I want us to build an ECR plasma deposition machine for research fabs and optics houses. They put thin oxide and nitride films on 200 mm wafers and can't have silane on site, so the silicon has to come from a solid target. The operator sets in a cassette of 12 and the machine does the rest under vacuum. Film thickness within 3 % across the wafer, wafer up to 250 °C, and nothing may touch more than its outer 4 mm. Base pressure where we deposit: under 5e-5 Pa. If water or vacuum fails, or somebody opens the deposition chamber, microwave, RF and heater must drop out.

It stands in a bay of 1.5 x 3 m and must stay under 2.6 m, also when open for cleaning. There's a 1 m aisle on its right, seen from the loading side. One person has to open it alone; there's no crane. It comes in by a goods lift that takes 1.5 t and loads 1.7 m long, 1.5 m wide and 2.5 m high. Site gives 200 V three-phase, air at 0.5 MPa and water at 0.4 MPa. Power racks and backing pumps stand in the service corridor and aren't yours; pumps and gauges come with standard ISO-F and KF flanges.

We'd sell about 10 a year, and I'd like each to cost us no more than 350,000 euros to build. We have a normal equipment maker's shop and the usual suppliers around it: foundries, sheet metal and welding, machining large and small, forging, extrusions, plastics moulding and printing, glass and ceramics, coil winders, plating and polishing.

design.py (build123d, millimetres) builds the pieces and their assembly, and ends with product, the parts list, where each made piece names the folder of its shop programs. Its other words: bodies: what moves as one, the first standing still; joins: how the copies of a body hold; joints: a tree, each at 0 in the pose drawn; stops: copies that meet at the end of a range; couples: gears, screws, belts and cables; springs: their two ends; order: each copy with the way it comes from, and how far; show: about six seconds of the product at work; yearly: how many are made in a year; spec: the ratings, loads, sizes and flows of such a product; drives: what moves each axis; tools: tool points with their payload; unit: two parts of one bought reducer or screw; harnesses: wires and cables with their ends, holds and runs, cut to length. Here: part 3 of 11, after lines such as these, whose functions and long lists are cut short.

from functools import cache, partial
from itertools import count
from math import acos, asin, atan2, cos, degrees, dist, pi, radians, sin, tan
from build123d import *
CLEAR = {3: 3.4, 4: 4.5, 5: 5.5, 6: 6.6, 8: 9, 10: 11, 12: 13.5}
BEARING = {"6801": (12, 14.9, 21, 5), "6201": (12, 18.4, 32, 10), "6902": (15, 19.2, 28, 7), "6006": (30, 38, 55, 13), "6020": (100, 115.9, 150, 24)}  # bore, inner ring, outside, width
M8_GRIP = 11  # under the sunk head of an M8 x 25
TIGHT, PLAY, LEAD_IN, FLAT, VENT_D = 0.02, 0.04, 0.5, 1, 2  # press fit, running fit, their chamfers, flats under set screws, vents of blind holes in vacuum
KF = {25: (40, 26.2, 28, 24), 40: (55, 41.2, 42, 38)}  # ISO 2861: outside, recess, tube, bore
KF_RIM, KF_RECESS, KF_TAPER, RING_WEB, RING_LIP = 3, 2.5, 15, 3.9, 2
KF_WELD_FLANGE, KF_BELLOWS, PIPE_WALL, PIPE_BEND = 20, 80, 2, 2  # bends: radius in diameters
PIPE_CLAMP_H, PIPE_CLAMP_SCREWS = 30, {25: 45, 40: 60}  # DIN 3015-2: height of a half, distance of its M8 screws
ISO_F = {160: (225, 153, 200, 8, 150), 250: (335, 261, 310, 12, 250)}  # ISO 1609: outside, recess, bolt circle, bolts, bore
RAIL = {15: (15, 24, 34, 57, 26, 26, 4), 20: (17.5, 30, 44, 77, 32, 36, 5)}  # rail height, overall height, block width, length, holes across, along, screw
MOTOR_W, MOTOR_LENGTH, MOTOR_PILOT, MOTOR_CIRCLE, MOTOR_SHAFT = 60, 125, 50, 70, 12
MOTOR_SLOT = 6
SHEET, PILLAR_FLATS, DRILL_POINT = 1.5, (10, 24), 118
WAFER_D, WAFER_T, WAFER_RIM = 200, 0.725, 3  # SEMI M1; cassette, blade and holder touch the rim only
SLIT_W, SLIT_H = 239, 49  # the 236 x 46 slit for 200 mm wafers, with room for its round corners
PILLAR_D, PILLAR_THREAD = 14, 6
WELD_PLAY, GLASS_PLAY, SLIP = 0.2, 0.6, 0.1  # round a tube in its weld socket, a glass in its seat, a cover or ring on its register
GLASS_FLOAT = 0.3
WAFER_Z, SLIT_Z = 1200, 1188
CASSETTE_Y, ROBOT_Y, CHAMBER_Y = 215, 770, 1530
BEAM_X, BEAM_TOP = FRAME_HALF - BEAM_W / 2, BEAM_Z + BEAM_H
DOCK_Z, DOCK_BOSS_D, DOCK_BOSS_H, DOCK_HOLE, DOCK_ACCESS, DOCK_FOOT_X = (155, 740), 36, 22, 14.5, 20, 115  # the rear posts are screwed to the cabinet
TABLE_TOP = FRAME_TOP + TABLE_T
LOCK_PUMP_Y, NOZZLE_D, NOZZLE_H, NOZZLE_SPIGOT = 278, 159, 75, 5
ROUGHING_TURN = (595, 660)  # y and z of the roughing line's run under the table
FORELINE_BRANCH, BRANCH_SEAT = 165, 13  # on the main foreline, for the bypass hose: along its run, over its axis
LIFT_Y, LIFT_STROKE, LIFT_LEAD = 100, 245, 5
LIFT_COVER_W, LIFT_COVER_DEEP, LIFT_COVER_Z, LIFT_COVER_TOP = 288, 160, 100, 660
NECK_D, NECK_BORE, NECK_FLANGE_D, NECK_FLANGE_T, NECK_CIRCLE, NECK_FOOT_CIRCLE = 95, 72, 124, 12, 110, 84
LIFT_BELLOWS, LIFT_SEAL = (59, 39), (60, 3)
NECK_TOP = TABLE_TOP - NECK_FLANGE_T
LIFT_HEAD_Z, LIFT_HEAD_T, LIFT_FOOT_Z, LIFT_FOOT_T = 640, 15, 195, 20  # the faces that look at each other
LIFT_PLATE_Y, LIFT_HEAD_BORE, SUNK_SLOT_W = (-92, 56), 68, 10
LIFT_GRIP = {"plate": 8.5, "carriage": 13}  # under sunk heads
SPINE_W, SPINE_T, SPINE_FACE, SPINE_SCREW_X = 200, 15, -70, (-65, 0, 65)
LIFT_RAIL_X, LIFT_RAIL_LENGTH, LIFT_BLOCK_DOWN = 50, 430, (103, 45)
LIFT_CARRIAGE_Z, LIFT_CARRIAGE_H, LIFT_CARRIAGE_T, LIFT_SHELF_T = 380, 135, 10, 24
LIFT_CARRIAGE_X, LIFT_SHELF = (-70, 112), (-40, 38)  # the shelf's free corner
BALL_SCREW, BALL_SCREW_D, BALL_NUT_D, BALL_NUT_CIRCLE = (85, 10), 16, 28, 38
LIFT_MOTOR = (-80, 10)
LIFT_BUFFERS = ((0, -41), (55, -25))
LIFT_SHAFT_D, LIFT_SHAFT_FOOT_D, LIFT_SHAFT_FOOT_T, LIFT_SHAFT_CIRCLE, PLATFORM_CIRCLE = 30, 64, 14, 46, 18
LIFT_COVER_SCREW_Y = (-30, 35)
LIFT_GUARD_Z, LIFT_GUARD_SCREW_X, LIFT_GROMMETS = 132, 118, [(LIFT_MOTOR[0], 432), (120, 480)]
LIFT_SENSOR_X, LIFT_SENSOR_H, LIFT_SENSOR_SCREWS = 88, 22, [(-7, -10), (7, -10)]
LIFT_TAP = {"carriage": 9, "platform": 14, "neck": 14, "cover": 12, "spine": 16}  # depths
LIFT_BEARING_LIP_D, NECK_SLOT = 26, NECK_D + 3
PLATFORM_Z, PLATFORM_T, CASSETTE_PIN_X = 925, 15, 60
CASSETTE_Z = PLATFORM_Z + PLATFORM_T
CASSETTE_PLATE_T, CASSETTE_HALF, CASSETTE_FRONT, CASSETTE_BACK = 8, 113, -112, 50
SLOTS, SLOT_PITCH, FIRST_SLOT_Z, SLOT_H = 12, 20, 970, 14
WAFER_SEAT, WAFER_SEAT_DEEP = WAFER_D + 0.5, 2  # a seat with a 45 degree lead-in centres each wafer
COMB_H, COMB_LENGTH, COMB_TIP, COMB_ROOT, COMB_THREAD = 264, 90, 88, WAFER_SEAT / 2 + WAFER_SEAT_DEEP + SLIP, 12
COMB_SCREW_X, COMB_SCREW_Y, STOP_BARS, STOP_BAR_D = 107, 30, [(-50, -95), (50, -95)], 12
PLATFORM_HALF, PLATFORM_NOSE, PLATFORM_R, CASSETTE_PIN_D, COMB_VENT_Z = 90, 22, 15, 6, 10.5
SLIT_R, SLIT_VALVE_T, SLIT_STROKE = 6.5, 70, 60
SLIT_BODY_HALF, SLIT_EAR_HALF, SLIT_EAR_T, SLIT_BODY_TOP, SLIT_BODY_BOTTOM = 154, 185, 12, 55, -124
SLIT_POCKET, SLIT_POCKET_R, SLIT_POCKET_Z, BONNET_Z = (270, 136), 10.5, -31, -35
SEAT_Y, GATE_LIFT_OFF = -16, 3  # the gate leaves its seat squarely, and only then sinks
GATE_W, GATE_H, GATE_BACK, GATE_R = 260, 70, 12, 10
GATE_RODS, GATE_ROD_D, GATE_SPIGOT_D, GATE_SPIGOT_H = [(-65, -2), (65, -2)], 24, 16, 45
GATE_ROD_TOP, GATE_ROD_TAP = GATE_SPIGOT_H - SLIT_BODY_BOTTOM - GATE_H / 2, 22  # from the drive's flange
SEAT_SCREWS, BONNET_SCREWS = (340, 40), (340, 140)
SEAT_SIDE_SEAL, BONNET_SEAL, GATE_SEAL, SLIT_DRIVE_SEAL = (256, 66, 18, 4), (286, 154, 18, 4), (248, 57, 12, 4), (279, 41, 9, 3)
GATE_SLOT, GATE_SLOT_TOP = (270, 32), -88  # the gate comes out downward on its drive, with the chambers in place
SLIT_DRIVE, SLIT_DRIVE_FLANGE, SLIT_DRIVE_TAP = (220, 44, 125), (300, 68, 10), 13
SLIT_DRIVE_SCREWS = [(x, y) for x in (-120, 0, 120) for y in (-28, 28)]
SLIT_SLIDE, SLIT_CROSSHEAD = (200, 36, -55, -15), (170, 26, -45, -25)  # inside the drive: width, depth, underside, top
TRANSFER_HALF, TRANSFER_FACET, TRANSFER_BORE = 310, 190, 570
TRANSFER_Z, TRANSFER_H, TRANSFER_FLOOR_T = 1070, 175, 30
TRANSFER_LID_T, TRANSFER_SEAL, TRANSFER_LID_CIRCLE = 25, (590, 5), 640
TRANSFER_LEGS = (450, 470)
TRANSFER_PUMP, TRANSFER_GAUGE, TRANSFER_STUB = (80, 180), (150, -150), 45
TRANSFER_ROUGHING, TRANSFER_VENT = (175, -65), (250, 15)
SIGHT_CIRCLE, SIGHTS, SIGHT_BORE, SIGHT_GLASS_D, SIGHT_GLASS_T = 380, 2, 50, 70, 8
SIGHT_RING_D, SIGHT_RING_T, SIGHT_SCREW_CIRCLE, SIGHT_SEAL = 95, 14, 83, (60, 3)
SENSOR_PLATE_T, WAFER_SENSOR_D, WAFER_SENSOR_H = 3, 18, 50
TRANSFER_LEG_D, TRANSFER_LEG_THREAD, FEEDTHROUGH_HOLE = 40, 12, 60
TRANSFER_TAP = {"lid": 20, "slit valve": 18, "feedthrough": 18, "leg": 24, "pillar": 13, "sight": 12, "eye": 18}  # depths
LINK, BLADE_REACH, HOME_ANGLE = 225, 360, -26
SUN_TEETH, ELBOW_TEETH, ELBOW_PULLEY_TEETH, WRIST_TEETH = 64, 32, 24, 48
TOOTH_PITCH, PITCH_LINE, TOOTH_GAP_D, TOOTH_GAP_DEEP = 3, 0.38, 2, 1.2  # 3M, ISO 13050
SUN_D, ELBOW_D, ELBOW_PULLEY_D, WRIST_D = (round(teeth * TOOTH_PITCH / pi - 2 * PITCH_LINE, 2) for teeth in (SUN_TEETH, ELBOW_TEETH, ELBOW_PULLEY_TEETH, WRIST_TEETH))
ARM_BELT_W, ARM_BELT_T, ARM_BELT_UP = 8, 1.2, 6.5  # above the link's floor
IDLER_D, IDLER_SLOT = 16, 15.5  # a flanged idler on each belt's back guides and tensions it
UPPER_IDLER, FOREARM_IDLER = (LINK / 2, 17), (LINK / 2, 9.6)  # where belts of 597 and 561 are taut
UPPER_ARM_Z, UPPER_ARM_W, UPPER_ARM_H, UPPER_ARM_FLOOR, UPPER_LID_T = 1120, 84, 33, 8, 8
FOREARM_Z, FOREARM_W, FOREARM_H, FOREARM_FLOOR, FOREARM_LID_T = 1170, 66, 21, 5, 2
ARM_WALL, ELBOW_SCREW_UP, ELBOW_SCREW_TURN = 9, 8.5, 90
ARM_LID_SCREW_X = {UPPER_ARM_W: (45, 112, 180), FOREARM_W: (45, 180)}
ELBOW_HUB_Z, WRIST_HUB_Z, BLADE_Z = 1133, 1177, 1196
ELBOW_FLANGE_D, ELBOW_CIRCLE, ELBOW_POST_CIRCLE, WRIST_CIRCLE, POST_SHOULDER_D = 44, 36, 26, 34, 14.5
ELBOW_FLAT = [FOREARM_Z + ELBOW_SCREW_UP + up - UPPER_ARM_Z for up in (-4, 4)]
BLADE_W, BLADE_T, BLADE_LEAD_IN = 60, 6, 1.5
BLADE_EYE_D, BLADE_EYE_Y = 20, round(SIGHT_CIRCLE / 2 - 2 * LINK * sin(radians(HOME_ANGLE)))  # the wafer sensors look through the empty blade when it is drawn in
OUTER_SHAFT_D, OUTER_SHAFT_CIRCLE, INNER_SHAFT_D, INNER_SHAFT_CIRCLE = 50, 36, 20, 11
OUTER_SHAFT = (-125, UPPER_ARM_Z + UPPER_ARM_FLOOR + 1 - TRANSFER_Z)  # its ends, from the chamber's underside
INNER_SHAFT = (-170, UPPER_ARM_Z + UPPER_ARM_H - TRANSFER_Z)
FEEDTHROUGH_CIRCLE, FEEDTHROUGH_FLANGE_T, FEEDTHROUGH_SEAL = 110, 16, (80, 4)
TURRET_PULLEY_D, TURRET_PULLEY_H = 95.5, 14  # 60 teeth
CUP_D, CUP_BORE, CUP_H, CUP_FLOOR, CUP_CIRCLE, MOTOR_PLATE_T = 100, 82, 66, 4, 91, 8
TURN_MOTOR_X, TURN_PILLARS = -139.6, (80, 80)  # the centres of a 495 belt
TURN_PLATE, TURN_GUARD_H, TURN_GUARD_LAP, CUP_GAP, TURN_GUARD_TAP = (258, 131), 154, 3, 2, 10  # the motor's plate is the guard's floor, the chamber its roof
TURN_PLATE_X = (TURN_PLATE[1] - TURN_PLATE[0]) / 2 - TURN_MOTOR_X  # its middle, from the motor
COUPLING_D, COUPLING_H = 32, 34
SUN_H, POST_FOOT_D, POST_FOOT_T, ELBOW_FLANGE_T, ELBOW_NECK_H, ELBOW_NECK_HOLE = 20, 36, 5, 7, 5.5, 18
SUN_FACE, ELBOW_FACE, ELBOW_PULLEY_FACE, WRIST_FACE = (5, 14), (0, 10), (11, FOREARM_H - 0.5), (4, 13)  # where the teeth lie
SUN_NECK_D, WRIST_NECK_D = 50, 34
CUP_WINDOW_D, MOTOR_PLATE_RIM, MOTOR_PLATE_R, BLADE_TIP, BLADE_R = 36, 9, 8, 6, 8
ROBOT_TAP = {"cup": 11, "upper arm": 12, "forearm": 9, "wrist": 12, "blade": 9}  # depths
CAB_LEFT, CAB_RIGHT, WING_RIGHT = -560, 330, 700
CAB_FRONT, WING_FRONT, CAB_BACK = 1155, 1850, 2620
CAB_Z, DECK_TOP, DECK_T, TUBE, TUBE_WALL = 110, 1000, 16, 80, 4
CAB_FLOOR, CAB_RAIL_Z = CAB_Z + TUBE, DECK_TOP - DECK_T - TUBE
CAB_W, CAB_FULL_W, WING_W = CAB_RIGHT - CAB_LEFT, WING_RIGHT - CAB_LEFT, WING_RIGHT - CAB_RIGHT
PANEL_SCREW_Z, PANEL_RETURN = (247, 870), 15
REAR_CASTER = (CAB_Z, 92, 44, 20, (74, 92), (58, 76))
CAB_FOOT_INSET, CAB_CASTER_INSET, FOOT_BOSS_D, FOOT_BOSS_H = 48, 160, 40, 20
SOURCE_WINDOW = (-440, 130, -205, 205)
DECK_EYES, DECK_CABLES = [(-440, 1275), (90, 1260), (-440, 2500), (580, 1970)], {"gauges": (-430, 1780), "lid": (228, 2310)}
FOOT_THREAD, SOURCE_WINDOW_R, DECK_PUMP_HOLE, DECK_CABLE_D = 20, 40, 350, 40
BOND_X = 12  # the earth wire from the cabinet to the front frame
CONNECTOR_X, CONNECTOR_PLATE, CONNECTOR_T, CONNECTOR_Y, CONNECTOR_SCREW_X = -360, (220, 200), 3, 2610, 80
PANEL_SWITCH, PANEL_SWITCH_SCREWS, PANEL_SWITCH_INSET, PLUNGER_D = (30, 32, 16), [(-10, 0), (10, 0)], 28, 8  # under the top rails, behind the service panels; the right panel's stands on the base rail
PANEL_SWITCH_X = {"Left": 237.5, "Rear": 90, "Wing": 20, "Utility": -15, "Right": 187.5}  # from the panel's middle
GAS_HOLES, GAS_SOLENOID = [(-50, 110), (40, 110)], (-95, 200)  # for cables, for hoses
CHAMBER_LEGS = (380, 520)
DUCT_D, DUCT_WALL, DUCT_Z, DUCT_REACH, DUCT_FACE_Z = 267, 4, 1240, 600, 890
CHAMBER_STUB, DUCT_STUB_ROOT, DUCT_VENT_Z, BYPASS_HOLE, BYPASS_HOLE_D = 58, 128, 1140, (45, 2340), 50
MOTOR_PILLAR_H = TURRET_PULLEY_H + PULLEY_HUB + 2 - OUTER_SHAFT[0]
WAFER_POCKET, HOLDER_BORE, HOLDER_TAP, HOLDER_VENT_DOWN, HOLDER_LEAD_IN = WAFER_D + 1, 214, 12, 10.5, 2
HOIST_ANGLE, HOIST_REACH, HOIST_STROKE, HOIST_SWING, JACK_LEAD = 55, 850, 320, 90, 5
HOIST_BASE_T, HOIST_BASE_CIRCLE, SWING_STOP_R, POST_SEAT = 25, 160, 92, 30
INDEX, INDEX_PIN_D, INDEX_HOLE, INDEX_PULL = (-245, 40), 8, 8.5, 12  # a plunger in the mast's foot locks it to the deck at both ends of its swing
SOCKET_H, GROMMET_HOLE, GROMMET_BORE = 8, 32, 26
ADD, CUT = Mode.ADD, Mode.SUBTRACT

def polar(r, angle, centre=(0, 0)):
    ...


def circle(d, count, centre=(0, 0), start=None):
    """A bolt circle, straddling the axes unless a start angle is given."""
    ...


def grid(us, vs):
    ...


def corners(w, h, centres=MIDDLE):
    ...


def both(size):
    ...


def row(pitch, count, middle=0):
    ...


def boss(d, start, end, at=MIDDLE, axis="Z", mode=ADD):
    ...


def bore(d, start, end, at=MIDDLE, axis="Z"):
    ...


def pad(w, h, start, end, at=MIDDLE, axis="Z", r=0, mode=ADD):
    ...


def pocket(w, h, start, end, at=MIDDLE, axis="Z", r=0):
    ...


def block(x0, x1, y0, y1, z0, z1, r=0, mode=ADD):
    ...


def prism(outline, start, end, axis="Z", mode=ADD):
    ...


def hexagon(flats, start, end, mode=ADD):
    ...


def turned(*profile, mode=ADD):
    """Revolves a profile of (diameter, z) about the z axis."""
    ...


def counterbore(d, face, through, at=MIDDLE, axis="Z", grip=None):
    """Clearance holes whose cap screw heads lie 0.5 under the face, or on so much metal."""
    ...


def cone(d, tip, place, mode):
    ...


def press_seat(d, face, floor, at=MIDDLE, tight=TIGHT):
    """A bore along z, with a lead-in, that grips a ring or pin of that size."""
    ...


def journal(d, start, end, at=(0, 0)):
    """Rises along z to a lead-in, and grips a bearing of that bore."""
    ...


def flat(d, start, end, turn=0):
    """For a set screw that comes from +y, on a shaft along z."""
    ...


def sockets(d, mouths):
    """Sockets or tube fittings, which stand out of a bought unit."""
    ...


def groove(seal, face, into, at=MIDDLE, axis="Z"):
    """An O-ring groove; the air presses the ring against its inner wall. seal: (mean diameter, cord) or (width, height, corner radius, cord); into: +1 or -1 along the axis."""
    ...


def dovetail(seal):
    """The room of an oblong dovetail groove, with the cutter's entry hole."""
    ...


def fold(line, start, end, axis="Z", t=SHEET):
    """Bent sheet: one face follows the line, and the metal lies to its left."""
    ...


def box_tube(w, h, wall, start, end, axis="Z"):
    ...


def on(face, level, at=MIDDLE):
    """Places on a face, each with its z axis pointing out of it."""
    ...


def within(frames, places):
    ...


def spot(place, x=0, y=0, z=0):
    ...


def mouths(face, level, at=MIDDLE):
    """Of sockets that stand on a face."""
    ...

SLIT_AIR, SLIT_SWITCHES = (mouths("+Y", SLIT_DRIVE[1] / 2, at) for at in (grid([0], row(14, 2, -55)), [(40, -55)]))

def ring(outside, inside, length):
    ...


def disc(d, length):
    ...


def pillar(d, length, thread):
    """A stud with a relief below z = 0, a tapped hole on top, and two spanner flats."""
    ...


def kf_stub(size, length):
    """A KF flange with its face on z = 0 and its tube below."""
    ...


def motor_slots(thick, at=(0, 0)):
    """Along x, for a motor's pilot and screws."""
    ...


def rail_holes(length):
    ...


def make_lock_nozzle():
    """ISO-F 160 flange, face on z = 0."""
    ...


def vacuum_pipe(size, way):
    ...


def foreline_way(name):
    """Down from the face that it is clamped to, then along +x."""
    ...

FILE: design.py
def make_main_foreline():
    way = foreline_way("Main foreline")
    level = way[-1][2]
    with BuildPart() as part:
        add(vacuum_pipe(40, way))
        bore(KF[25][2] + WELD_PLAY, level, level + KF[40][2], [(FORELINE_BRANCH, 0)])
    return part.part


def roughing_way():
    """From the isolation valve's outlet, under the table, to the tee."""
    start, end = ((port * Pos(0, 0, RING_WEB + length)).position for port, length in ((ROUGHING_OUTLET, KF_BELLOWS), (TEE_BRANCH, KF_WELD_FLANGE)))
    y, z = ROUGHING_TURN
    return [Vector(at) - start for at in (start, (start.X, y, start.Z), (start.X, y, z), (end.X, y, z), (end.X, y, end.Z), end)]


def make_roughing_line():
    return vacuum_pipe(25, roughing_way())


def make_pipe_clamp_half(size):
    """The pipe runs along x."""
    with BuildPart() as part:
        pad(30, PIPE_CLAMP_SCREWS[size] + 25, 0.3, PIPE_CLAMP_H, r=3)
        bore(KF[size][2], -15, 15, axis="X")
        bore(CLEAR[8], 0, PIPE_CLAMP_H, grid([0], row(PIPE_CLAMP_SCREWS[size], 2)))
    return part.part


def pipe_clamp_screws(size):
    return within(PIPE_CLAMPS[size], on("+Z", PIPE_CLAMP_H, grid([0], row(PIPE_CLAMP_SCREWS[size], 2))))


# ======== Cassette lift ========
def make_lift_bellows_flange():
    with BuildPart() as part:
        add(ring(NECK_FLANGE_D, LIFT_BELLOWS[1], NECK_FLANGE_T))
        groove(LIFT_SEAL, NECK_FLANGE_T, -1)
        bore(CLEAR[6], 0, NECK_FLANGE_T, circle(NECK_CIRCLE, 4))
    return part.part


def make_lift_bellows():
    """The room of 180 edge-welded pairs of diaphragms, 0.13 thick."""
    return ring(*LIFT_BELLOWS, NECK_TOP - LIFT_CARRIAGE_Z - LIFT_SHAFT_FOOT_T)


def lift_shaft_screws():
    return circle(LIFT_SHAFT_CIRCLE, 3, start=90)


def make_lift_shaft():
    top = PLATFORM_Z - LIFT_CARRIAGE_Z
    with BuildPart() as part:
        boss(LIFT_SHAFT_FOOT_D, 0, LIFT_SHAFT_FOOT_T)
        boss(LIFT_SHAFT_D, 0, top)
        bore(5, 0, LIFT_TAP["carriage"], lift_shaft_screws())
        bore(5, top - LIFT_TAP["platform"], top, circle(PLATFORM_CIRCLE, 4))
        with Locations((0, 0, top - LIFT_TAP["platform"] + VENT_D / 2)), PolarLocations(LIFT_SHAFT_D / 2, 4, 45):
            Cylinder(VENT_D / 2, LIFT_SHAFT_D - PLATFORM_CIRCLE, rotation=(0, 90, 0), mode=CUT)
    return part.part


def make_lift_neck():
    top = NECK_TOP - LIFT_HEAD_Z - LIFT_HEAD_T
    with BuildPart() as part:
        turned((NECK_BORE, 0), (NECK_D, 0), (NECK_D, top - NECK_FLANGE_T), (NECK_FLANGE_D, top - NECK_FLANGE_T), (NECK_FLANGE_D, top), (NECK_BORE, top))
        bore(CLEAR[6], top - NECK_FLANGE_T, top, circle(NECK_CIRCLE, 4))
        bore(6, 0, LIFT_TAP["neck"], circle(NECK_FOOT_CIRCLE, 4))
    return part.part


def lift_plate(thick):
    half = LIFT_COVER_W / 2 - SHEET
    block(-half, half, *LIFT_PLATE_Y, 0, thick)
    for side in both(1):
        bore(4, side * half, side * (half - LIFT_TAP["cover"]), grid(LIFT_COVER_SCREW_Y, [thick / 2]), "X")
    bore(4, LIFT_PLATE_Y[1] - LIFT_TAP["cover"], LIFT_PLATE_Y[1], grid(both(LIFT_GUARD_SCREW_X), [thick / 2]), "Y")


def spine_screws():
    return grid(SPINE_SCREW_X, [SPINE_FACE - SPINE_T / 2])


def make_lift_head_plate():
    with BuildPart() as part:
        lift_plate(LIFT_HEAD_T)
        bore(LIFT_HEAD_BORE, 0, LIFT_HEAD_T)
        counterbore(6, 0, LIFT_HEAD_T, circle(NECK_FOOT_CIRCLE, 4), grip=LIFT_GRIP["plate"])
        counterbore(6, LIFT_HEAD_T, 0, spine_screws())
        press_seat(BEARING["6201"][2], 0, BEARING["6201"][3], [BALL_SCREW])
        bore(LIFT_BEARING_LIP_D, 0, LIFT_HEAD_T, [BALL_SCREW])
        bore(6, 0, LIFT_HEAD_T, LIFT_BUFFERS[1:])
    return part.part


def make_lift_foot_plate():
    with BuildPart() as part:
        lift_plate(LIFT_FOOT_T)
        counterbore(6, 0, LIFT_FOOT_T, spine_screws(), grip=LIFT_GRIP["plate"])
        press_seat(BEARING["6201"][2], LIFT_FOOT_T, LIFT_FOOT_T - BEARING["6201"][3], [BALL_SCREW])
        bore(LIFT_BEARING_LIP_D, 0, LIFT_FOOT_T, [BALL_SCREW])
        motor_slots(LIFT_FOOT_T, LIFT_MOTOR)
        pocket(SUNK_SLOT_W + MOTOR_SLOT, SUNK_SLOT_W, 0, LIFT_FOOT_T - MOTOR_PLATE_T, circle(MOTOR_CIRCLE, 4, LIFT_MOTOR), r=SUNK_SLOT_W / 2)
        bore(6, 0, LIFT_FOOT_T, LIFT_BUFFERS[:1])
    return part.part


def make_lift_spine():
    """The rails' face on z = 0."""
    half = (LIFT_HEAD_Z - LIFT_FOOT_Z) / 2
    with BuildPart() as part:
        pad(SPINE_W, 2 * half, -SPINE_T, 0)
        bore(4, -SPINE_T, 0, [(x, y) for x in both(LIFT_RAIL_X) for _, y in rail_holes(LIFT_RAIL_LENGTH)])
        bore(4, -SPINE_T, 0, [tuple(place.position)[:2] for place in within(LIFT_SENSORS, on("+Z", 0, LIFT_SENSOR_SCREWS))])
        for side in both(1):
            bore(6, side * half, side * (half - LIFT_TAP["spine"]), grid(SPINE_SCREW_X, [-SPINE_T / 2]), "Y")
    return part.part


def make_lift_carriage():
    """Origin under the lift shaft, on the shelf."""
    back = SPINE_FACE + RAIL[15][1]
    with BuildPart() as part:
        block(*LIFT_CARRIAGE_X, back, back + LIFT_CARRIAGE_T, -LIFT_CARRIAGE_H, 0)
        block(LIFT_SHELF[0], LIFT_CARRIAGE_X[1], back, LIFT_SHELF[1], -LIFT_SHELF_T, 0)
        bore(CLEAR[4], back, back + LIFT_CARRIAGE_T, corners(*RAIL[15][4:6], grid(both(LIFT_RAIL_X), [-z for z in LIFT_BLOCK_DOWN])), "Y")
        counterbore(5, -LIFT_SHELF_T, 0, lift_shaft_screws(), grip=LIFT_GRIP["carriage"])
        bore(BALL_NUT_D + 0.2, -LIFT_SHELF_T, 0, [BALL_SCREW])
        bore(5, -LIFT_SHELF_T, 0, circle(BALL_NUT_CIRCLE, 4, BALL_SCREW))
    return part.part


def make_ball_screw():
    length = LIFT_HEAD_Z - LIFT_FOOT_Z
    with BuildPart() as part:
        boss(BALL_SCREW_D, 0, length)
        boss(BEARING["6201"][0], -LIFT_FOOT_T - 27, length + 12)
        flat(BEARING["6201"][0], -LIFT_FOOT_T - 27, -LIFT_FOOT_T, 180)
    return part.part


def make_flanged_nut(screw, body, flange, bolt_circle, bolt, length):
    """Its flange lies under z = 0."""
    with BuildPart() as part:
        boss(flange, -10, 0)
        boss(body, 0, length)
        bore(screw + 0.1, -10, length)
        bore(CLEAR[bolt], -10, 0, circle(bolt_circle, 4))
    return part.part


def make_lift_cover():
    """Origin on the lift's axis, at the cover's top."""
    half, front, back = LIFT_COVER_W / 2, -LIFT_Y, LIFT_COVER_DEEP - LIFT_Y
    with BuildPart() as part:
        fold([(-half, back), (-half, front), (half, front), (half, back)], BEAM_TOP + 3 - LIFT_COVER_TOP, -3 * SHEET)
        fold([(back, 0), (front, 0), (front, LIFT_COVER_Z - LIFT_COVER_TOP)], 3 * SHEET - half, half - 3 * SHEET, "X")
        pocket(NECK_SLOT, 2 * NECK_SLOT, -SHEET, 0, [(0, NECK_SLOT / 2)], r=NECK_SLOT / 2)
        bore(CLEAR[4], -half, half, [(y, z - LIFT_COVER_TOP) for y, z in lift_cover_screws()], "X")
    return part.part


def lift_cover_screws(across=LIFT_COVER_SCREW_Y):
    return grid(across, (LIFT_FOOT_Z - LIFT_FOOT_T / 2, LIFT_HEAD_Z + LIFT_HEAD_T / 2))


def make_lift_guard():
    """Shuts the cover's back, and reaches forward under the belt. Origin on the lift's axis, at the guard's foot."""
    back = LIFT_PLATE_Y[1] + SHEET
    with BuildPart() as part:
        fold([(LIFT_PLATE_Y[0] - 4, 0), (back, 0), (back, LIFT_HEAD_Z + LIFT_HEAD_T - LIFT_GUARD_Z)], *both(LIFT_COVER_W / 2 - SHEET - 0.5), "X")
        for d, holes in ((CLEAR[4], lift_cover_screws(both(LIFT_GUARD_SCREW_X))), (GROMMET_HOLE, LIFT_GROMMETS)):
            bore(d, 0, back, [(x, z - LIFT_GUARD_Z) for x, z in holes], "Y")
        tie_holes("Lift guard")
    return part.part


def make_lift_sensor():
    """Its lead leaves toward +y."""
    with BuildPart() as part:
        pad(25, 36, 0, LIFT_SENSOR_H, r=2)
        counterbore(4, LIFT_SENSOR_H, 0, LIFT_SENSOR_SCREWS)
    return part.part


# ======== Cassette ========
def make_cassette_platform():
    shaft = (0, LIFT_Y - CASSETTE_Y)
    with BuildPart() as part:
        block(*both(PLATFORM_HALF), shaft[1] - PLATFORM_NOSE, CASSETTE_BACK, 0, PLATFORM_T, r=PLATFORM_R)
        counterbore(5, PLATFORM_T, 0, circle(PLATFORM_CIRCLE, 4, shaft))
        press_seat(CASSETTE_PIN_D, PLATFORM_T, 0, grid(both(CASSETTE_PIN_X), [0]))
    return part.part


def cassette_screws():
    return grid(both(COMB_SCREW_X), both(COMB_SCREW_Y)) + STOP_BARS


def make_cassette_plate():
    """Its outer face on z = 0."""
    with BuildPart() as part:
        block(*both(CASSETTE_HALF), CASSETTE_FRONT - 2, CASSETTE_BACK, 0, CASSETTE_PLATE_T, r=5)
        counterbore(4, 0, CASSETTE_PLATE_T, cassette_screws())
        bore(CASSETTE_PIN_D + 2 * SLIP, 0, CASSETTE_PLATE_T, grid(both(CASSETTE_PIN_X), [0]))
    return part.part


def comb_seats():
    return [FIRST_SLOT_Z - CASSETTE_Z - CASSETTE_PLATE_T + k * SLOT_PITCH for k in range(SLOTS)]


def comb_slots():
    return [z + WAFER_SEAT_DEEP + SLOT_H / 2 for z in comb_seats()]


def make_cassette_comb():
    """Origin on the wafers' axis; the shelves carry them by the rim."""
    with BuildPart() as part:
        block(COMB_TIP, CASSETTE_HALF, *both(COMB_LENGTH / 2), 0, COMB_H)
        pocket(COMB_LENGTH, SLOT_H, COMB_TIP, COMB_ROOT, grid([0], comb_slots()), "X")
        bore(WAFER_D - 2 * WAFER_RIM, 0, COMB_H)
        for z in comb_seats():
            turned((0, z), (WAFER_SEAT, z), (WAFER_SEAT + 2 * WAFER_SEAT_DEEP, z + WAFER_SEAT_DEEP), (0, z + WAFER_SEAT_DEEP), mode=CUT)
        for start, end in ((0, COMB_THREAD), (COMB_H - COMB_THREAD, COMB_H)):
            bore(4, start, end, grid([COMB_SCREW_X], both(COMB_SCREW_Y)))
        bore(VENT_D, COMB_SCREW_X, CASSETTE_HALF, grid(both(COMB_SCREW_Y), (COMB_VENT_Z, COMB_H - COMB_VENT_Z)), "X")
    return part.part


def make_cassette_stop_bar():
    with BuildPart() as part:
        boss(STOP_BAR_D, 0, COMB_H)
        for start, end in ((0, COMB_THREAD), (COMB_H - COMB_THREAD, COMB_H)):
            bore(4, start, end)
        bore(VENT_D, 0, STOP_BAR_D, grid([0], (COMB_VENT_Z, COMB_H - COMB_VENT_Z)), "X")
    return part.part


def make_wafer():
    with BuildPart() as part:
        boss(WAFER_D, 0, WAFER_T)
        prism([(0, 1 - WAFER_D / 2), (-2, -1 - WAFER_D / 2), (2, -1 - WAFER_D / 2)], 0, WAFER_T, mode=CUT)
    return part.part


# ======== Slit valves: the gate moves in an L, so that its O-ring never slides on the seat ========
SEAT = on("-Y", SEAT_Y)[0]  # z points into the seat


def make_slit_valve_body():
    half, middle = SLIT_VALVE_T / 2, [(0, BONNET_Z)]
    with BuildPart() as part:
        block(*both(SLIT_BODY_HALF), -half, half, SLIT_BODY_BOTTOM, SLIT_BODY_TOP)
        pad(2 * SLIT_EAR_HALF, SLIT_EAR_T, SLIT_BODY_BOTTOM, SLIT_BODY_TOP, grid([0], both(half - SLIT_EAR_T / 2)))
        pocket(*SLIT_POCKET, SEAT_Y, half, [(0, SLIT_POCKET_Z)], "Y", r=SLIT_POCKET_R)
        pocket(*GATE_SLOT, SLIT_BODY_BOTTOM, GATE_SLOT_TOP, r=SLIT_R)
        pocket(SLIT_W, SLIT_H, -half, 0, axis="Y", r=SLIT_R)
        groove(SEAT_SIDE_SEAL, -half, 1, axis="Y")
        groove(BONNET_SEAL, half, -1, middle, "Y")
        bore(CLEAR[8], -half, 0, corners(*SEAT_SCREWS), "Y")
        bore(CLEAR[8], 0, half, corners(*BONNET_SCREWS, middle), "Y")
        bore(6, SLIT_BODY_BOTTOM, SLIT_BODY_BOTTOM + SLIT_DRIVE_TAP, SLIT_DRIVE_SCREWS)
    return part.part


def make_slit_gate():
    socket = GATE_SPIGOT_H + 2 - GATE_H / 2
    with BuildPart() as part:
        pad(GATE_W, GATE_H, SEAT_Y, GATE_BACK, axis="Y", r=GATE_R)
        add(SEAT * dovetail(GATE_SEAL), mode=CUT)
        for d, rod in zip((GATE_SPIGOT_D, GATE_SPIGOT_D + 0.5), GATE_RODS):  # the first locates it
            bore(d, -GATE_H / 2, socket, [rod])
        counterbore(6, GATE_H / 2, socket, GATE_RODS)
        bore(VENT_D, 0, GATE_BACK, [(x, socket - VENT_D) for x, _ in GATE_RODS], "Y")
    return part.part


def rod_slots(start, end):
    wide = GATE_ROD_D + 2 * SLIP
    pocket(wide, wide + GATE_LIFT_OFF, start, end, [(x, y + GATE_LIFT_OFF / 2) for x, y in GATE_RODS], r=wide / 2)


def make_slit_drive_case():
    """Its flange shuts the body's slot, on z = 0."""
    (wide, deep, high), (*flange, thick), (slide_w, slide_deep, low, top) = SLIT_DRIVE, SLIT_DRIVE_FLANGE, SLIT_SLIDE
    with BuildPart() as part:
        pad(*flange, -thick, 0, r=5)
        pad(wide, deep, -high, 0, r=3)
        sockets(9, SLIT_AIR + SLIT_SWITCHES)
        pocket(slide_w + SLIP, slide_deep + SLIP, low - SLIT_STROKE, top)
        rod_slots(top, 0)
        groove(SLIT_DRIVE_SEAL, 0, -1)
        bore(CLEAR[6], -thick, 0, SLIT_DRIVE_SCREWS)
    return part.part


def make_slit_drive_slide():
    wide, deep, low, top = SLIT_CROSSHEAD
    with BuildPart() as part:
        pad(*SLIT_SLIDE)
        pocket(wide + SLIP, deep + GATE_LIFT_OFF + SLIP, low - SLIP / 2, top + SLIP / 2, [(0, GATE_RODS[0][1] + GATE_LIFT_OFF / 2)])
        rod_slots(top, 0)
    return part.part


def make_slit_drive_rods():
    shoulder = -SLIT_BODY_BOTTOM - GATE_H / 2
    with BuildPart() as part:
        pad(*SLIT_CROSSHEAD, [(0, GATE_RODS[0][1])])
        boss(GATE_ROD_D, SLIT_CROSSHEAD[3], shoulder, GATE_RODS)
        boss(GATE_SPIGOT_D - PLAY, shoulder, GATE_ROD_TOP, GATE_RODS)
        bore(6, GATE_ROD_TOP - GATE_ROD_TAP, GATE_ROD_TOP, GATE_RODS)
    return part.part


# ======== Transfer chamber ========
def transfer_outline():
    a, b = TRANSFER_HALF, TRANSFER_FACET
    return [(a, -b), (a, b), (b, a), (-b, a), (-a, b), (-a, -b), (-b, -a), (b, -a)]


def make_transfer_chamber():
    slit = SLIT_Z - TRANSFER_Z
    with BuildPart() as part:
        prism(transfer_outline(), 0, TRANSFER_H)
        bore(TRANSFER_BORE, TRANSFER_FLOOR_T, TRANSFER_H)
        groove(TRANSFER_SEAL, TRANSFER_H, -1)
        bore(8, TRANSFER_H - TRANSFER_TAP["lid"], TRANSFER_H, circle(TRANSFER_LID_CIRCLE, 4))
        pocket(SLIT_W, SLIT_H, *both(TRANSFER_HALF), [(0, slit)], "Y", r=SLIT_R)
        for side in both(1):
            bore(8, side * TRANSFER_HALF, side * (TRANSFER_HALF - TRANSFER_TAP["slit valve"]), corners(*BONNET_SCREWS, [(0, slit + BONNET_Z)]), "Y")
        bore(FEEDTHROUGH_HOLE, 0, TRANSFER_FLOOR_T)
        bore(8, 0, TRANSFER_TAP["feedthrough"], circle(FEEDTHROUGH_CIRCLE, 6))
        bore(ISO_F[160][4], 0, TRANSFER_FLOOR_T, [TRANSFER_PUMP])
        bore(NOZZLE_D + WELD_PLAY, 0, NOZZLE_SPIGOT, [TRANSFER_PUMP])
        bore(KF[25][3], 0, TRANSFER_FLOOR_T, [TRANSFER_GAUGE, TRANSFER_ROUGHING, TRANSFER_VENT])
        bore(12, 0, TRANSFER_TAP["leg"], corners(*TRANSFER_LEGS))
        bore(6, 0, TRANSFER_TAP["pillar"], corners(*TURN_PILLARS, [(TURN_MOTOR_X, 0)]))
    return part.part


def make_transfer_nozzle():
    return make_lock_nozzle()


def make_transfer_stub():
    return kf_stub(25, TRANSFER_STUB)


def make_transfer_leg():
    return pillar(TRANSFER_LEG_D, TRANSFER_Z - TABLE_TOP, TRANSFER_LEG_THREAD)


def make_transfer_lid():
    sights = circle(SIGHT_CIRCLE, SIGHTS)
    with BuildPart() as part:
        prism(transfer_outline(), 0, TRANSFER_LID_T)
        chamfer(part.faces().sort_by(Axis.Z)[-1].edges(), 2)
        counterbore(8, TRANSFER_LID_T, 0, circle(TRANSFER_LID_CIRCLE, 4), grip=M8_GRIP)
        bore(SIGHT_BORE, 0, TRANSFER_LID_T, sights)
        groove(SIGHT_SEAL, TRANSFER_LID_T + GLASS_FLOAT, -1, sights)
        bore(4, TRANSFER_LID_T - TRANSFER_TAP["sight"], TRANSFER_LID_T, [p for sight in sights for p in circle(SIGHT_SCREW_CIRCLE, 4, sight)])
        bore(10, TRANSFER_LID_T - TRANSFER_TAP["eye"], TRANSFER_LID_T)  # for a lifting eye
    return part.part


def make_sight_glass():
    return disc(SIGHT_GLASS_D, SIGHT_GLASS_T)


def make_sight_ring():
    with BuildPart() as part:
        add(ring(SIGHT_RING_D, SIGHT_BORE + 4, SIGHT_RING_T))
        bore(SIGHT_GLASS_D + GLASS_PLAY, 0, SIGHT_GLASS_T + 2 * GLASS_FLOAT)
        groove(SIGHT_SEAL, SIGHT_GLASS_T + GLASS_FLOAT, 1)
        bore(CLEAR[4], 0, SIGHT_RING_T, circle(SIGHT_SCREW_CIRCLE, 4))
    return part.part


def make_sensor_plate():
    with BuildPart() as part:
        add(ring(SIGHT_RING_D, WAFER_SENSOR_D, SENSOR_PLATE_T))
        bore(CLEAR[4], 0, SENSOR_PLATE_T, circle(SIGHT_SCREW_CIRCLE, 4))
    return part.part

def make_wafer_sensor():
    """Looks down from z = 0; with its lock nut."""
    with BuildPart() as part:
        boss(WAFER_SENSOR_D, 0, WAFER_SENSOR_H)
        hexagon(24, SENSOR_PLATE_T, SENSOR_PLATE_T + 4)
        sockets(12, mouths("+Z", WAFER_SENSOR_H))
    return part.part


# ======== Robot ========
def make_robot_feedthrough_housing():
    with BuildPart() as part:
        boss(130, -FEEDTHROUGH_FLANGE_T, 0)
        boss(90, -105, 0)
        bore(OUTER_SHAFT_D + 0.1, -105, 0)
        bore(70.1, -90, -20)
        groove(FEEDTHROUGH_SEAL, 0, -1)
        counterbore(8, -FEEDTHROUGH_FLANGE_T, 0, circle(FEEDTHROUGH_CIRCLE, 6), grip=M8_GRIP)
    return part.part


def make_robot_outer_shaft():
    bottom, top = OUTER_SHAFT
    with BuildPart() as part:
        boss(OUTER_SHAFT_D, bottom, top)
        boss(70, -89.95, -20.05)
        bore(INNER_SHAFT_D + 0.1, bottom, top)
        bore(32.1, -90, -20)
        for start, end in ((bottom, bottom + 12), (top - 12, top)):
            bore(4, start, end, circle(OUTER_SHAFT_CIRCLE, 4))
    return part.part


def make_robot_inner_shaft():
    with BuildPart() as part:
        boss(INNER_SHAFT_D, *INNER_SHAFT)
        boss(32, -89.95, -20.05)
        flat(INNER_SHAFT_D, INNER_SHAFT[0], INNER_SHAFT[0] + COUPLING_H / 2, -HOME_ANGLE)
        bore(4, INNER_SHAFT[1] - 12, INNER_SHAFT[1], circle(INNER_SHAFT_CIRCLE, 3))
    return part.part


def make_turret_pulley():
    with BuildPart() as part:
        boss(TURRET_PULLEY_D, 0, TURRET_PULLEY_H)
        for z in (0, TURRET_PULLEY_H - 1):
            boss(TURRET_PULLEY_D + 6, z, z + 1)
        bore(INNER_SHAFT_D + 2, 0, TURRET_PULLEY_H)
        bore(CLEAR[4], 0, TURRET_PULLEY_H, circle(OUTER_SHAFT_CIRCLE, 4))
    return part.part


def make_turret_cup():
    with BuildPart() as part:
        add(ring(CUP_D, INNER_SHAFT_D + 2, CUP_H))
        bore(CUP_BORE, 0, CUP_H - CUP_FLOOR)
        bore(CLEAR[4], 0, CUP_H, circle(OUTER_SHAFT_CIRCLE, 4))
        bore(4, 0, ROBOT_TAP["cup"], circle(CUP_CIRCLE, 4, start=0))
        bore(CUP_WINDOW_D, *both(CUP_D), [(0, CUP_H / 2)], "Y")  # lets a key reach the coupling
    return part.part


def make_reach_motor_plate():
    with BuildPart() as part:
        add(ring(CUP_D, MOTOR_PILOT, MOTOR_PLATE_T))
        bore(CLEAR[5], 0, MOTOR_PLATE_T, circle(MOTOR_CIRCLE, 4))
        bore(CLEAR[4], 0, MOTOR_PLATE_T, circle(CUP_CIRCLE, 4, start=0))
    return part.part


def make_motor_plate():
    with BuildPart() as part:
        pad(*[pitch + 2 * MOTOR_PLATE_RIM for pitch in TURN_PILLARS], 0, MOTOR_PLATE_T, r=MOTOR_PLATE_R)
        motor_slots(MOTOR_PLATE_T)
        bore(CLEAR[6], 0, MOTOR_PLATE_T, corners(*TURN_PILLARS))
    return part.part


def make_turn_motor_plate():
    """Origin on the motor's axis; it closes round the turret's cup."""
    long, wide = TURN_PLATE
    with BuildPart() as part:
        pad(long, wide, 0, MOTOR_PLATE_T, [(TURN_PLATE_X, 0)], r=3)
        motor_slots(MOTOR_PLATE_T)
        bore(CLEAR[6], 0, MOTOR_PLATE_T, corners(*TURN_PILLARS))
        bore(CUP_D + 2 * CUP_GAP, 0, MOTOR_PLATE_T, [(-TURN_MOTOR_X, 0)])
        for side in both(1):
            bore(4, TURN_PLATE_X + side * long / 2, TURN_PLATE_X + side * (long / 2 - TURN_GUARD_TAP), [(0, MOTOR_PLATE_T / 2)], "X")
            bore(4, side * wide / 2, side * (wide / 2 - TURN_GUARD_TAP), [(TURN_PLATE_X, MOTOR_PLATE_T / 2)], "Y")
    return part.part


def make_turn_guard():
    """One long and one short wall; two of them close the turn belt in."""
    x, y = TURN_PLATE[0] / 2, TURN_PLATE[1] / 2
    with BuildPart() as part:
        fold([(x, y - 1), (x, -y), (1 - x, -y)], 0, TURN_GUARD_H)
        bore(CLEAR[4], x, x + SHEET, [(0, MOTOR_PLATE_T / 2 + TURN_GUARD_LAP)], "X")
        bore(CLEAR[4], -y - SHEET, -y, [(0, MOTOR_PLATE_T / 2 + TURN_GUARD_LAP)], "Y")
    return part.part


def make_motor_pillar():
    return pillar(PILLAR_D, MOTOR_PILLAR_H, PILLAR_THREAD)


def coupling_screws():
    return grid([0], (COUPLING_H / 4, 3 * COUPLING_H / 4))


def make_shaft_coupling():
    """Takes a motor's shaft below, and a shaft of 20 above."""
    with BuildPart() as part:
        add(ring(COUPLING_D, MOTOR_SHAFT, COUPLING_H))
        bore(INNER_SHAFT_D, COUPLING_H / 2, COUPLING_H)
        cone(MOTOR_SHAFT + 2 * LEAD_IN, MOTOR_SHAFT, Pos(), CUT)
        cone(INNER_SHAFT_D + 2 * LEAD_IN, INNER_SHAFT_D, on("-Z", COUPLING_H)[0], CUT)
        bore(6, 0, COUPLING_D, coupling_screws(), "Y")
    return part.part


def arm_lid_screws(wide):
    return grid(ARM_LID_SCREW_X, both((wide - ARM_WALL) / 2))


def link_outline(wide, start, end, mode=ADD):
    pad(LINK + wide, wide, start, end, [(LINK / 2, 0)], r=wide / 2, mode=mode)


def make_upper_arm():
    with BuildPart() as part:
        link_outline(UPPER_ARM_W, 0, UPPER_ARM_H)
        link_outline(UPPER_ARM_W - 2 * ARM_WALL, UPPER_ARM_FLOOR, UPPER_ARM_H, CUT)
        bore(OUTER_SHAFT_D + 3, 0, UPPER_ARM_FLOOR)
        pocket(CLEAR[5], IDLER_SLOT, 0, UPPER_ARM_FLOOR, [UPPER_IDLER], r=CLEAR[5] / 2)
        press_seat(POST_SHOULDER_D, 0, UPPER_ARM_FLOOR, [(LINK, 0)], tight=0)
        bore(4, 0, UPPER_ARM_FLOOR, circle(ELBOW_POST_CIRCLE, 3, (LINK, 0)))
        bore(4, UPPER_ARM_H - ROBOT_TAP["upper arm"], UPPER_ARM_H, arm_lid_screws(UPPER_ARM_W))
        bore(VENT_D, 0, UPPER_ARM_H, arm_lid_screws(UPPER_ARM_W))
    return part.part


def make_upper_arm_lid():
    with BuildPart() as part:
        link_outline(UPPER_ARM_W, 0, UPPER_LID_T)
        bore(CLEAR[4], 0, UPPER_LID_T, arm_lid_screws(UPPER_ARM_W) + circle(INNER_SHAFT_CIRCLE, 3))
        bore(ELBOW_FLANGE_D + 2, 0, UPPER_LID_T, [(LINK, 0)])
    return part.part


def tooth_gaps(d, teeth):
    return circle(d + TOOTH_GAP_D - 2 * TOOTH_GAP_DEEP, teeth)


def make_arm_belt(first, second, idler):
    """Its back, round a pulley at each end of the link and under the idler."""
    centres = [(0, 0), (LINK, 0), idler]
    with BuildPart() as part:
        with BuildSketch():
            for grow, mode in ((ARM_BELT_T, ADD), (0, CUT)):
                wheels = list(zip(centres, (first / 2 + grow, second / 2 + grow, grow - ARM_BELT_T - IDLER_D / 2)))
                spans = list(zip(wheels, wheels[1:] + wheels[:1]))
                leaves = [degrees(atan2(q[1] - p[1], q[0] - p[0]) - acos((r - s) / dist(p, q))) for (p, r), (q, s) in spans]
                with BuildLine():
                    for k, (((p, r), (q, s)), crown) in enumerate(zip(spans, (180, 0, None))):
                        middle = (leaves[k - 1] % 360 + leaves[k] % 360) / 2 if crown is None else crown
                        ThreePointArc(*[polar(r, angle, p) for angle in (leaves[k - 1], middle, leaves[k])])
                        Line(polar(r, leaves[k], p), polar(s, leaves[k], q))
                make_face(mode=mode)
        extrude(amount=ARM_BELT_W)
    return part.part


def make_belt_idler():
    """Its post stands on z = 0."""
    low, high = ARM_BELT_UP - 0.2, ARM_BELT_UP + ARM_BELT_W + 0.2
    with BuildPart() as part:
        boss(12, 0, low)
        boss(IDLER_D, low, high)
        for z in (low - 0.8, high):
            boss(IDLER_D + 4, z, z + 0.8)
        bore(5, 0, 10)
    return part.part


def make_shoulder_pulley():
    with BuildPart() as part:
        boss(SUN_D, 0, SUN_FACE[1])
        boss(SUN_NECK_D, 0, SUN_H)
        bore(INNER_SHAFT_D + 2, 0, SUN_H)
        bore(TOOTH_GAP_D, *SUN_FACE, tooth_gaps(SUN_D, SUN_TEETH))
        counterbore(4, SUN_H, 0, circle(OUTER_SHAFT_CIRCLE, 4))
    return part.part


def make_elbow_post():
    """Its flange lies under the upper arm."""
    with BuildPart() as part:
        boss(POST_FOOT_D, -POST_FOOT_T, 0)
        boss(POST_SHOULDER_D - 0.03, 0, ELBOW_HUB_Z - UPPER_ARM_Z)
        journal(BEARING["6801"][0], 0, FOREARM_Z + FOREARM_H - 2 - UPPER_ARM_Z)
        flat(BEARING["6801"][0], *ELBOW_FLAT, ELBOW_SCREW_TURN)
        bore(CLEAR[4], -POST_FOOT_T, 0, circle(ELBOW_POST_CIRCLE, 3))
    return part.part


def bearing_seats(lower, upper, top):
    """For two 6801 bearings, whose undersides lie at lower and upper."""
    _, _, outside, wide = BEARING["6801"]
    bore(outside - 3, 0, top)
    press_seat(outside, 0, lower + wide, tight=TIGHT / 2)
    press_seat(outside, top, upper, tight=TIGHT / 2)


def make_elbow_hub():
    top = FOREARM_Z - ELBOW_HUB_Z
    with BuildPart() as part:
        boss(ELBOW_D, 0, top)
        bore(TOOTH_GAP_D, *ELBOW_FACE, tooth_gaps(ELBOW_D, ELBOW_TEETH))
        boss(ELBOW_FLANGE_D, top - ELBOW_FLANGE_T, top)
        bearing_seats(0, top - BEARING["6801"][3], top)
        bore(3, top - ELBOW_FLANGE_T, top, circle(ELBOW_CIRCLE, 4))
    return part.part


def make_elbow_pulley():
    """Fast on the post; its nose holds the bearings down."""
    with BuildPart() as part:
        boss(POST_SHOULDER_D, 0, ELBOW_NECK_H)
        boss(ELBOW_PULLEY_D, ELBOW_NECK_H, ELBOW_PULLEY_FACE[1])
        bore(TOOTH_GAP_D, *ELBOW_PULLEY_FACE, tooth_gaps(ELBOW_PULLEY_D, ELBOW_PULLEY_TEETH))
        bore(BEARING["6801"][0] + PLAY, 0, FOREARM_H)
        bore(4, 0, ELBOW_PULLEY_D, [(0, ELBOW_SCREW_UP)], "Y")
    return part.part


def make_forearm():
    wrist, post = [(LINK, 0)], WRIST_HUB_Z - FOREARM_Z
    with BuildPart() as part:
        link_outline(FOREARM_W, 0, FOREARM_H)
        link_outline(FOREARM_W - 2 * ARM_WALL, FOREARM_FLOOR, FOREARM_H, CUT)
        boss(POST_SHOULDER_D, 0, post, wrist)
        journal(BEARING["6801"][0], 0, FOREARM_H, wrist[0])
        bore(5, FOREARM_H - ROBOT_TAP["wrist"], FOREARM_H, wrist)
        bore(ELBOW_NECK_HOLE, 0, FOREARM_FLOOR)
        pocket(CLEAR[5], IDLER_SLOT, 0, FOREARM_FLOOR, [FOREARM_IDLER], r=CLEAR[5] / 2)
        bore(CLEAR[3], 0, FOREARM_FLOOR, circle(ELBOW_CIRCLE, 4))
        bore(3, FOREARM_H - ROBOT_TAP["forearm"], FOREARM_H, arm_lid_screws(FOREARM_W))
        bore(VENT_D, 0, FOREARM_H, arm_lid_screws(FOREARM_W) + wrist)
    return part.part


def make_forearm_lid():
    with BuildPart() as part:
        link_outline(FOREARM_W, 0, FOREARM_LID_T)
        bore(CLEAR[3], 0, FOREARM_LID_T, arm_lid_screws(FOREARM_W))
        bore(WRIST_D + 2, 0, FOREARM_LID_T, [(LINK, 0)])
    return part.part


def make_wrist_hub():
    top = BLADE_Z - WRIST_HUB_Z
    with BuildPart() as part:
        boss(WRIST_NECK_D, 0, top)
        boss(WRIST_D, WRIST_FACE[0], top)
        bore(TOOTH_GAP_D, *WRIST_FACE, tooth_gaps(WRIST_D, WRIST_TEETH))
        bearing_seats(0, FOREARM_Z + FOREARM_H - BEARING["6801"][3] - WRIST_HUB_Z, top)
        bore(3, top - ROBOT_TAP["blade"], top, circle(WRIST_CIRCLE, 4))
    return part.part


def make_robot_blade():
    """The wafer lies face down on two ledges at its rim."""
    seat, wafer = WAFER_Z - BLADE_Z, [(0, BLADE_REACH)]
    with BuildPart() as part:
        block(*both(BLADE_W / 2), -WRIST_D / 2, BLADE_REACH + WAFER_D / 2 + BLADE_TIP, 0, BLADE_T, r=BLADE_R)
        bore(WAFER_POCKET, seat, BLADE_T, wafer)
        with Locations((0, BLADE_REACH, BLADE_T - BLADE_LEAD_IN / 2)):
            Cone(WAFER_POCKET / 2, WAFER_POCKET / 2 + BLADE_LEAD_IN, BLADE_LEAD_IN, mode=CUT)
        bore(WAFER_D - 2 * WAFER_RIM, seat - 1, seat, wafer)
        bore(BLADE_EYE_D, 0, BLADE_T, [(0, BLADE_EYE_Y)])
        bore(CLEAR[3], 0, BLADE_T, circle(WRIST_CIRCLE, 4))
    return part.part


# ======== Process cabinet ========
def cabinet_rail(length, ends=()):
    """Centred, along x, the outside toward -y. ends: the sides that carry a foot and a caster."""
    y = CAB_FOOT_INSET - TUBE / 2
    with BuildPart() as part:
        box_tube(TUBE, TUBE, TUBE_WALL, *both(length / 2), "X")
        for side in ends:
            bore(FOOT_THREAD + 2, -TUBE, 0, [(side * (length / 2 - CAB_FOOT_INSET), y)])
            bore(6, -TUBE, 0, corners(*REAR_CASTER[5][::-1], [(side * (length / 2 - CAB_CASTER_INSET), 0)]))
    return part.part


def panel_switch_screws(side):
    return [(PANEL_SWITCH_X[side] + x, PANEL_SWITCH_INSET - TUBE / 2 + y) for x, y in PANEL_SWITCH_SCREWS]


def make_front_base_rail():
    with BuildPart() as part:
        add(cabinet_rail(CAB_W, both(1)))
        bore(5, 0, TUBE, [(x - (CAB_LEFT + CAB_RIGHT) / 2, z - CAB_Z - TUBE / 2) for x, z in tray_screws()[0]], "Y")
        bore(6, 0, TUBE, [(BOND_X - (CAB_LEFT + CAB_RIGHT) / 2, TUBE / 4)])
    return part.part


def make_rear_base_rail():
    with BuildPart() as part:
        add(cabinet_rail(CAB_FULL_W, both(1)))
        tie_holes("Rear base rail")
    return part.part


def make_wing_base_rail():
    with BuildPart() as part:
        add(cabinet_rail(WING_W, [1]))
        tie_holes("Wing base rail")
    return part.part


def make_front_top_rail():
    return cabinet_rail(CAB_W)


def make_rear_top_rail():
    with BuildPart() as part:
        add(cabinet_rail(CAB_FULL_W))
        bore(6, -TUBE, 0, grid(row(2 * CONNECTOR_SCREW_X, 2, (CAB_LEFT + WING_RIGHT) / 2 - CONNECTOR_X), [0]))
        bore(4, -TUBE, 0, panel_switch_screws("Rear"))
    return part.part


def make_wing_top_rail():
    with BuildPart() as part:
        add(cabinet_rail(WING_W))
        bore(4, -TUBE, 0, panel_switch_screws("Utility"))
    return part.part


def make_long_rail():
    """Tapped below for the left panel's switch, and above for the right panel's; in the other rails the holes vent the tube when it is welded."""
    with BuildPart() as part:
        add(cabinet_rail(CAB_BACK - CAB_FRONT - 2 * TUBE))
        bore(4, -TUBE, 0, panel_switch_screws("Left"))
        bore(4, 0, TUBE, [(x + (WING_FRONT - CAB_BACK) / 2, y) for x, y in panel_switch_screws("Right")])
        tie_holes("Long rail")
    return part.part


def make_wing_side_rail():
    with BuildPart() as part:
        add(cabinet_rail(CAB_BACK - WING_FRONT - 2 * TUBE))
        bore(8, 0, TUBE, [(place.position.Y - (WING_FRONT + CAB_BACK) / 2, WING_RIGHT - TUBE / 2 - place.position.X) for place in pipe_clamp_screws(40)])
        bore(4, -TUBE, 0, panel_switch_screws("Wing"))
        tie_holes("Wing side rail")
    return part.part


def cabinet_post(faces):
    with BuildPart() as part:
        box_tube(TUBE, TUBE, TUBE_WALL, 0, CAB_RAIL_Z - CAB_FLOOR)
        for axis in faces:
            bore(5, -TUBE, 0, [(0, z - CAB_FLOOR) for z in PANEL_SCREW_Z], axis)
    return part.part


def make_corner_post():
    return cabinet_post("XY")


def make_side_post():
    with BuildPart() as part:
        add(cabinet_post("Y"))
        tie_holes("Side post")
    return part.part


def make_foot_boss():
    return ring(FOOT_BOSS_D, FOOT_THREAD, FOOT_BOSS_H)


def make_dock_boss():
    return ring(DOCK_BOSS_D, 12, DOCK_BOSS_H)


def make_deck():
    """Origin on the chamber's axis."""
    outline = [(CAB_LEFT, CAB_FRONT), (CAB_RIGHT, CAB_FRONT), (CAB_RIGHT, WING_FRONT), (WING_RIGHT, WING_FRONT), (WING_RIGHT, CAB_BACK), (CAB_LEFT, CAB_BACK)]
    with BuildPart() as part:
        prism([(x, y - CHAMBER_Y) for x, y in outline], 0, DECK_T)
        block(*SOURCE_WINDOW, 0, DECK_T, r=SOURCE_WINDOW_R, mode=CUT)
        bore(DECK_PUMP_HOLE, 0, DECK_T, [(0, DUCT_REACH)])
        bore(BYPASS_HOLE_D, 0, DECK_T, [(BYPASS_HOLE[0], BYPASS_HOLE[1] - CHAMBER_Y)])
        bore(CLEAR[12], 0, DECK_T, corners(*CHAMBER_LEGS))
        bore(12, 0, DECK_T, circle(HOIST_BASE_CIRCLE, 8, polar(HOIST_REACH, HOIST_ANGLE), HOIST_ANGLE + 180 / 8))
        bore(16, 0, DECK_T, [(x, y - CHAMBER_Y) for x, y in DECK_EYES])
        bore(INDEX_HOLE, 0, DECK_T, [tuple(spot(CHAMBER.inverse() * HOIST * Rot(0, 0, turn), *INDEX)[:2]) for turn in (0, HOIST_SWING)])
        bore(DECK_CABLE_D, 0, DECK_T, [(x, y - CHAMBER_Y) for x, y in (*DECK_CABLES.values(), *[spot(GAS_BOX, *hole)[:2] for hole in GAS_HOLES])])
        tie_holes("Deck", DECK_T)
    return part.part
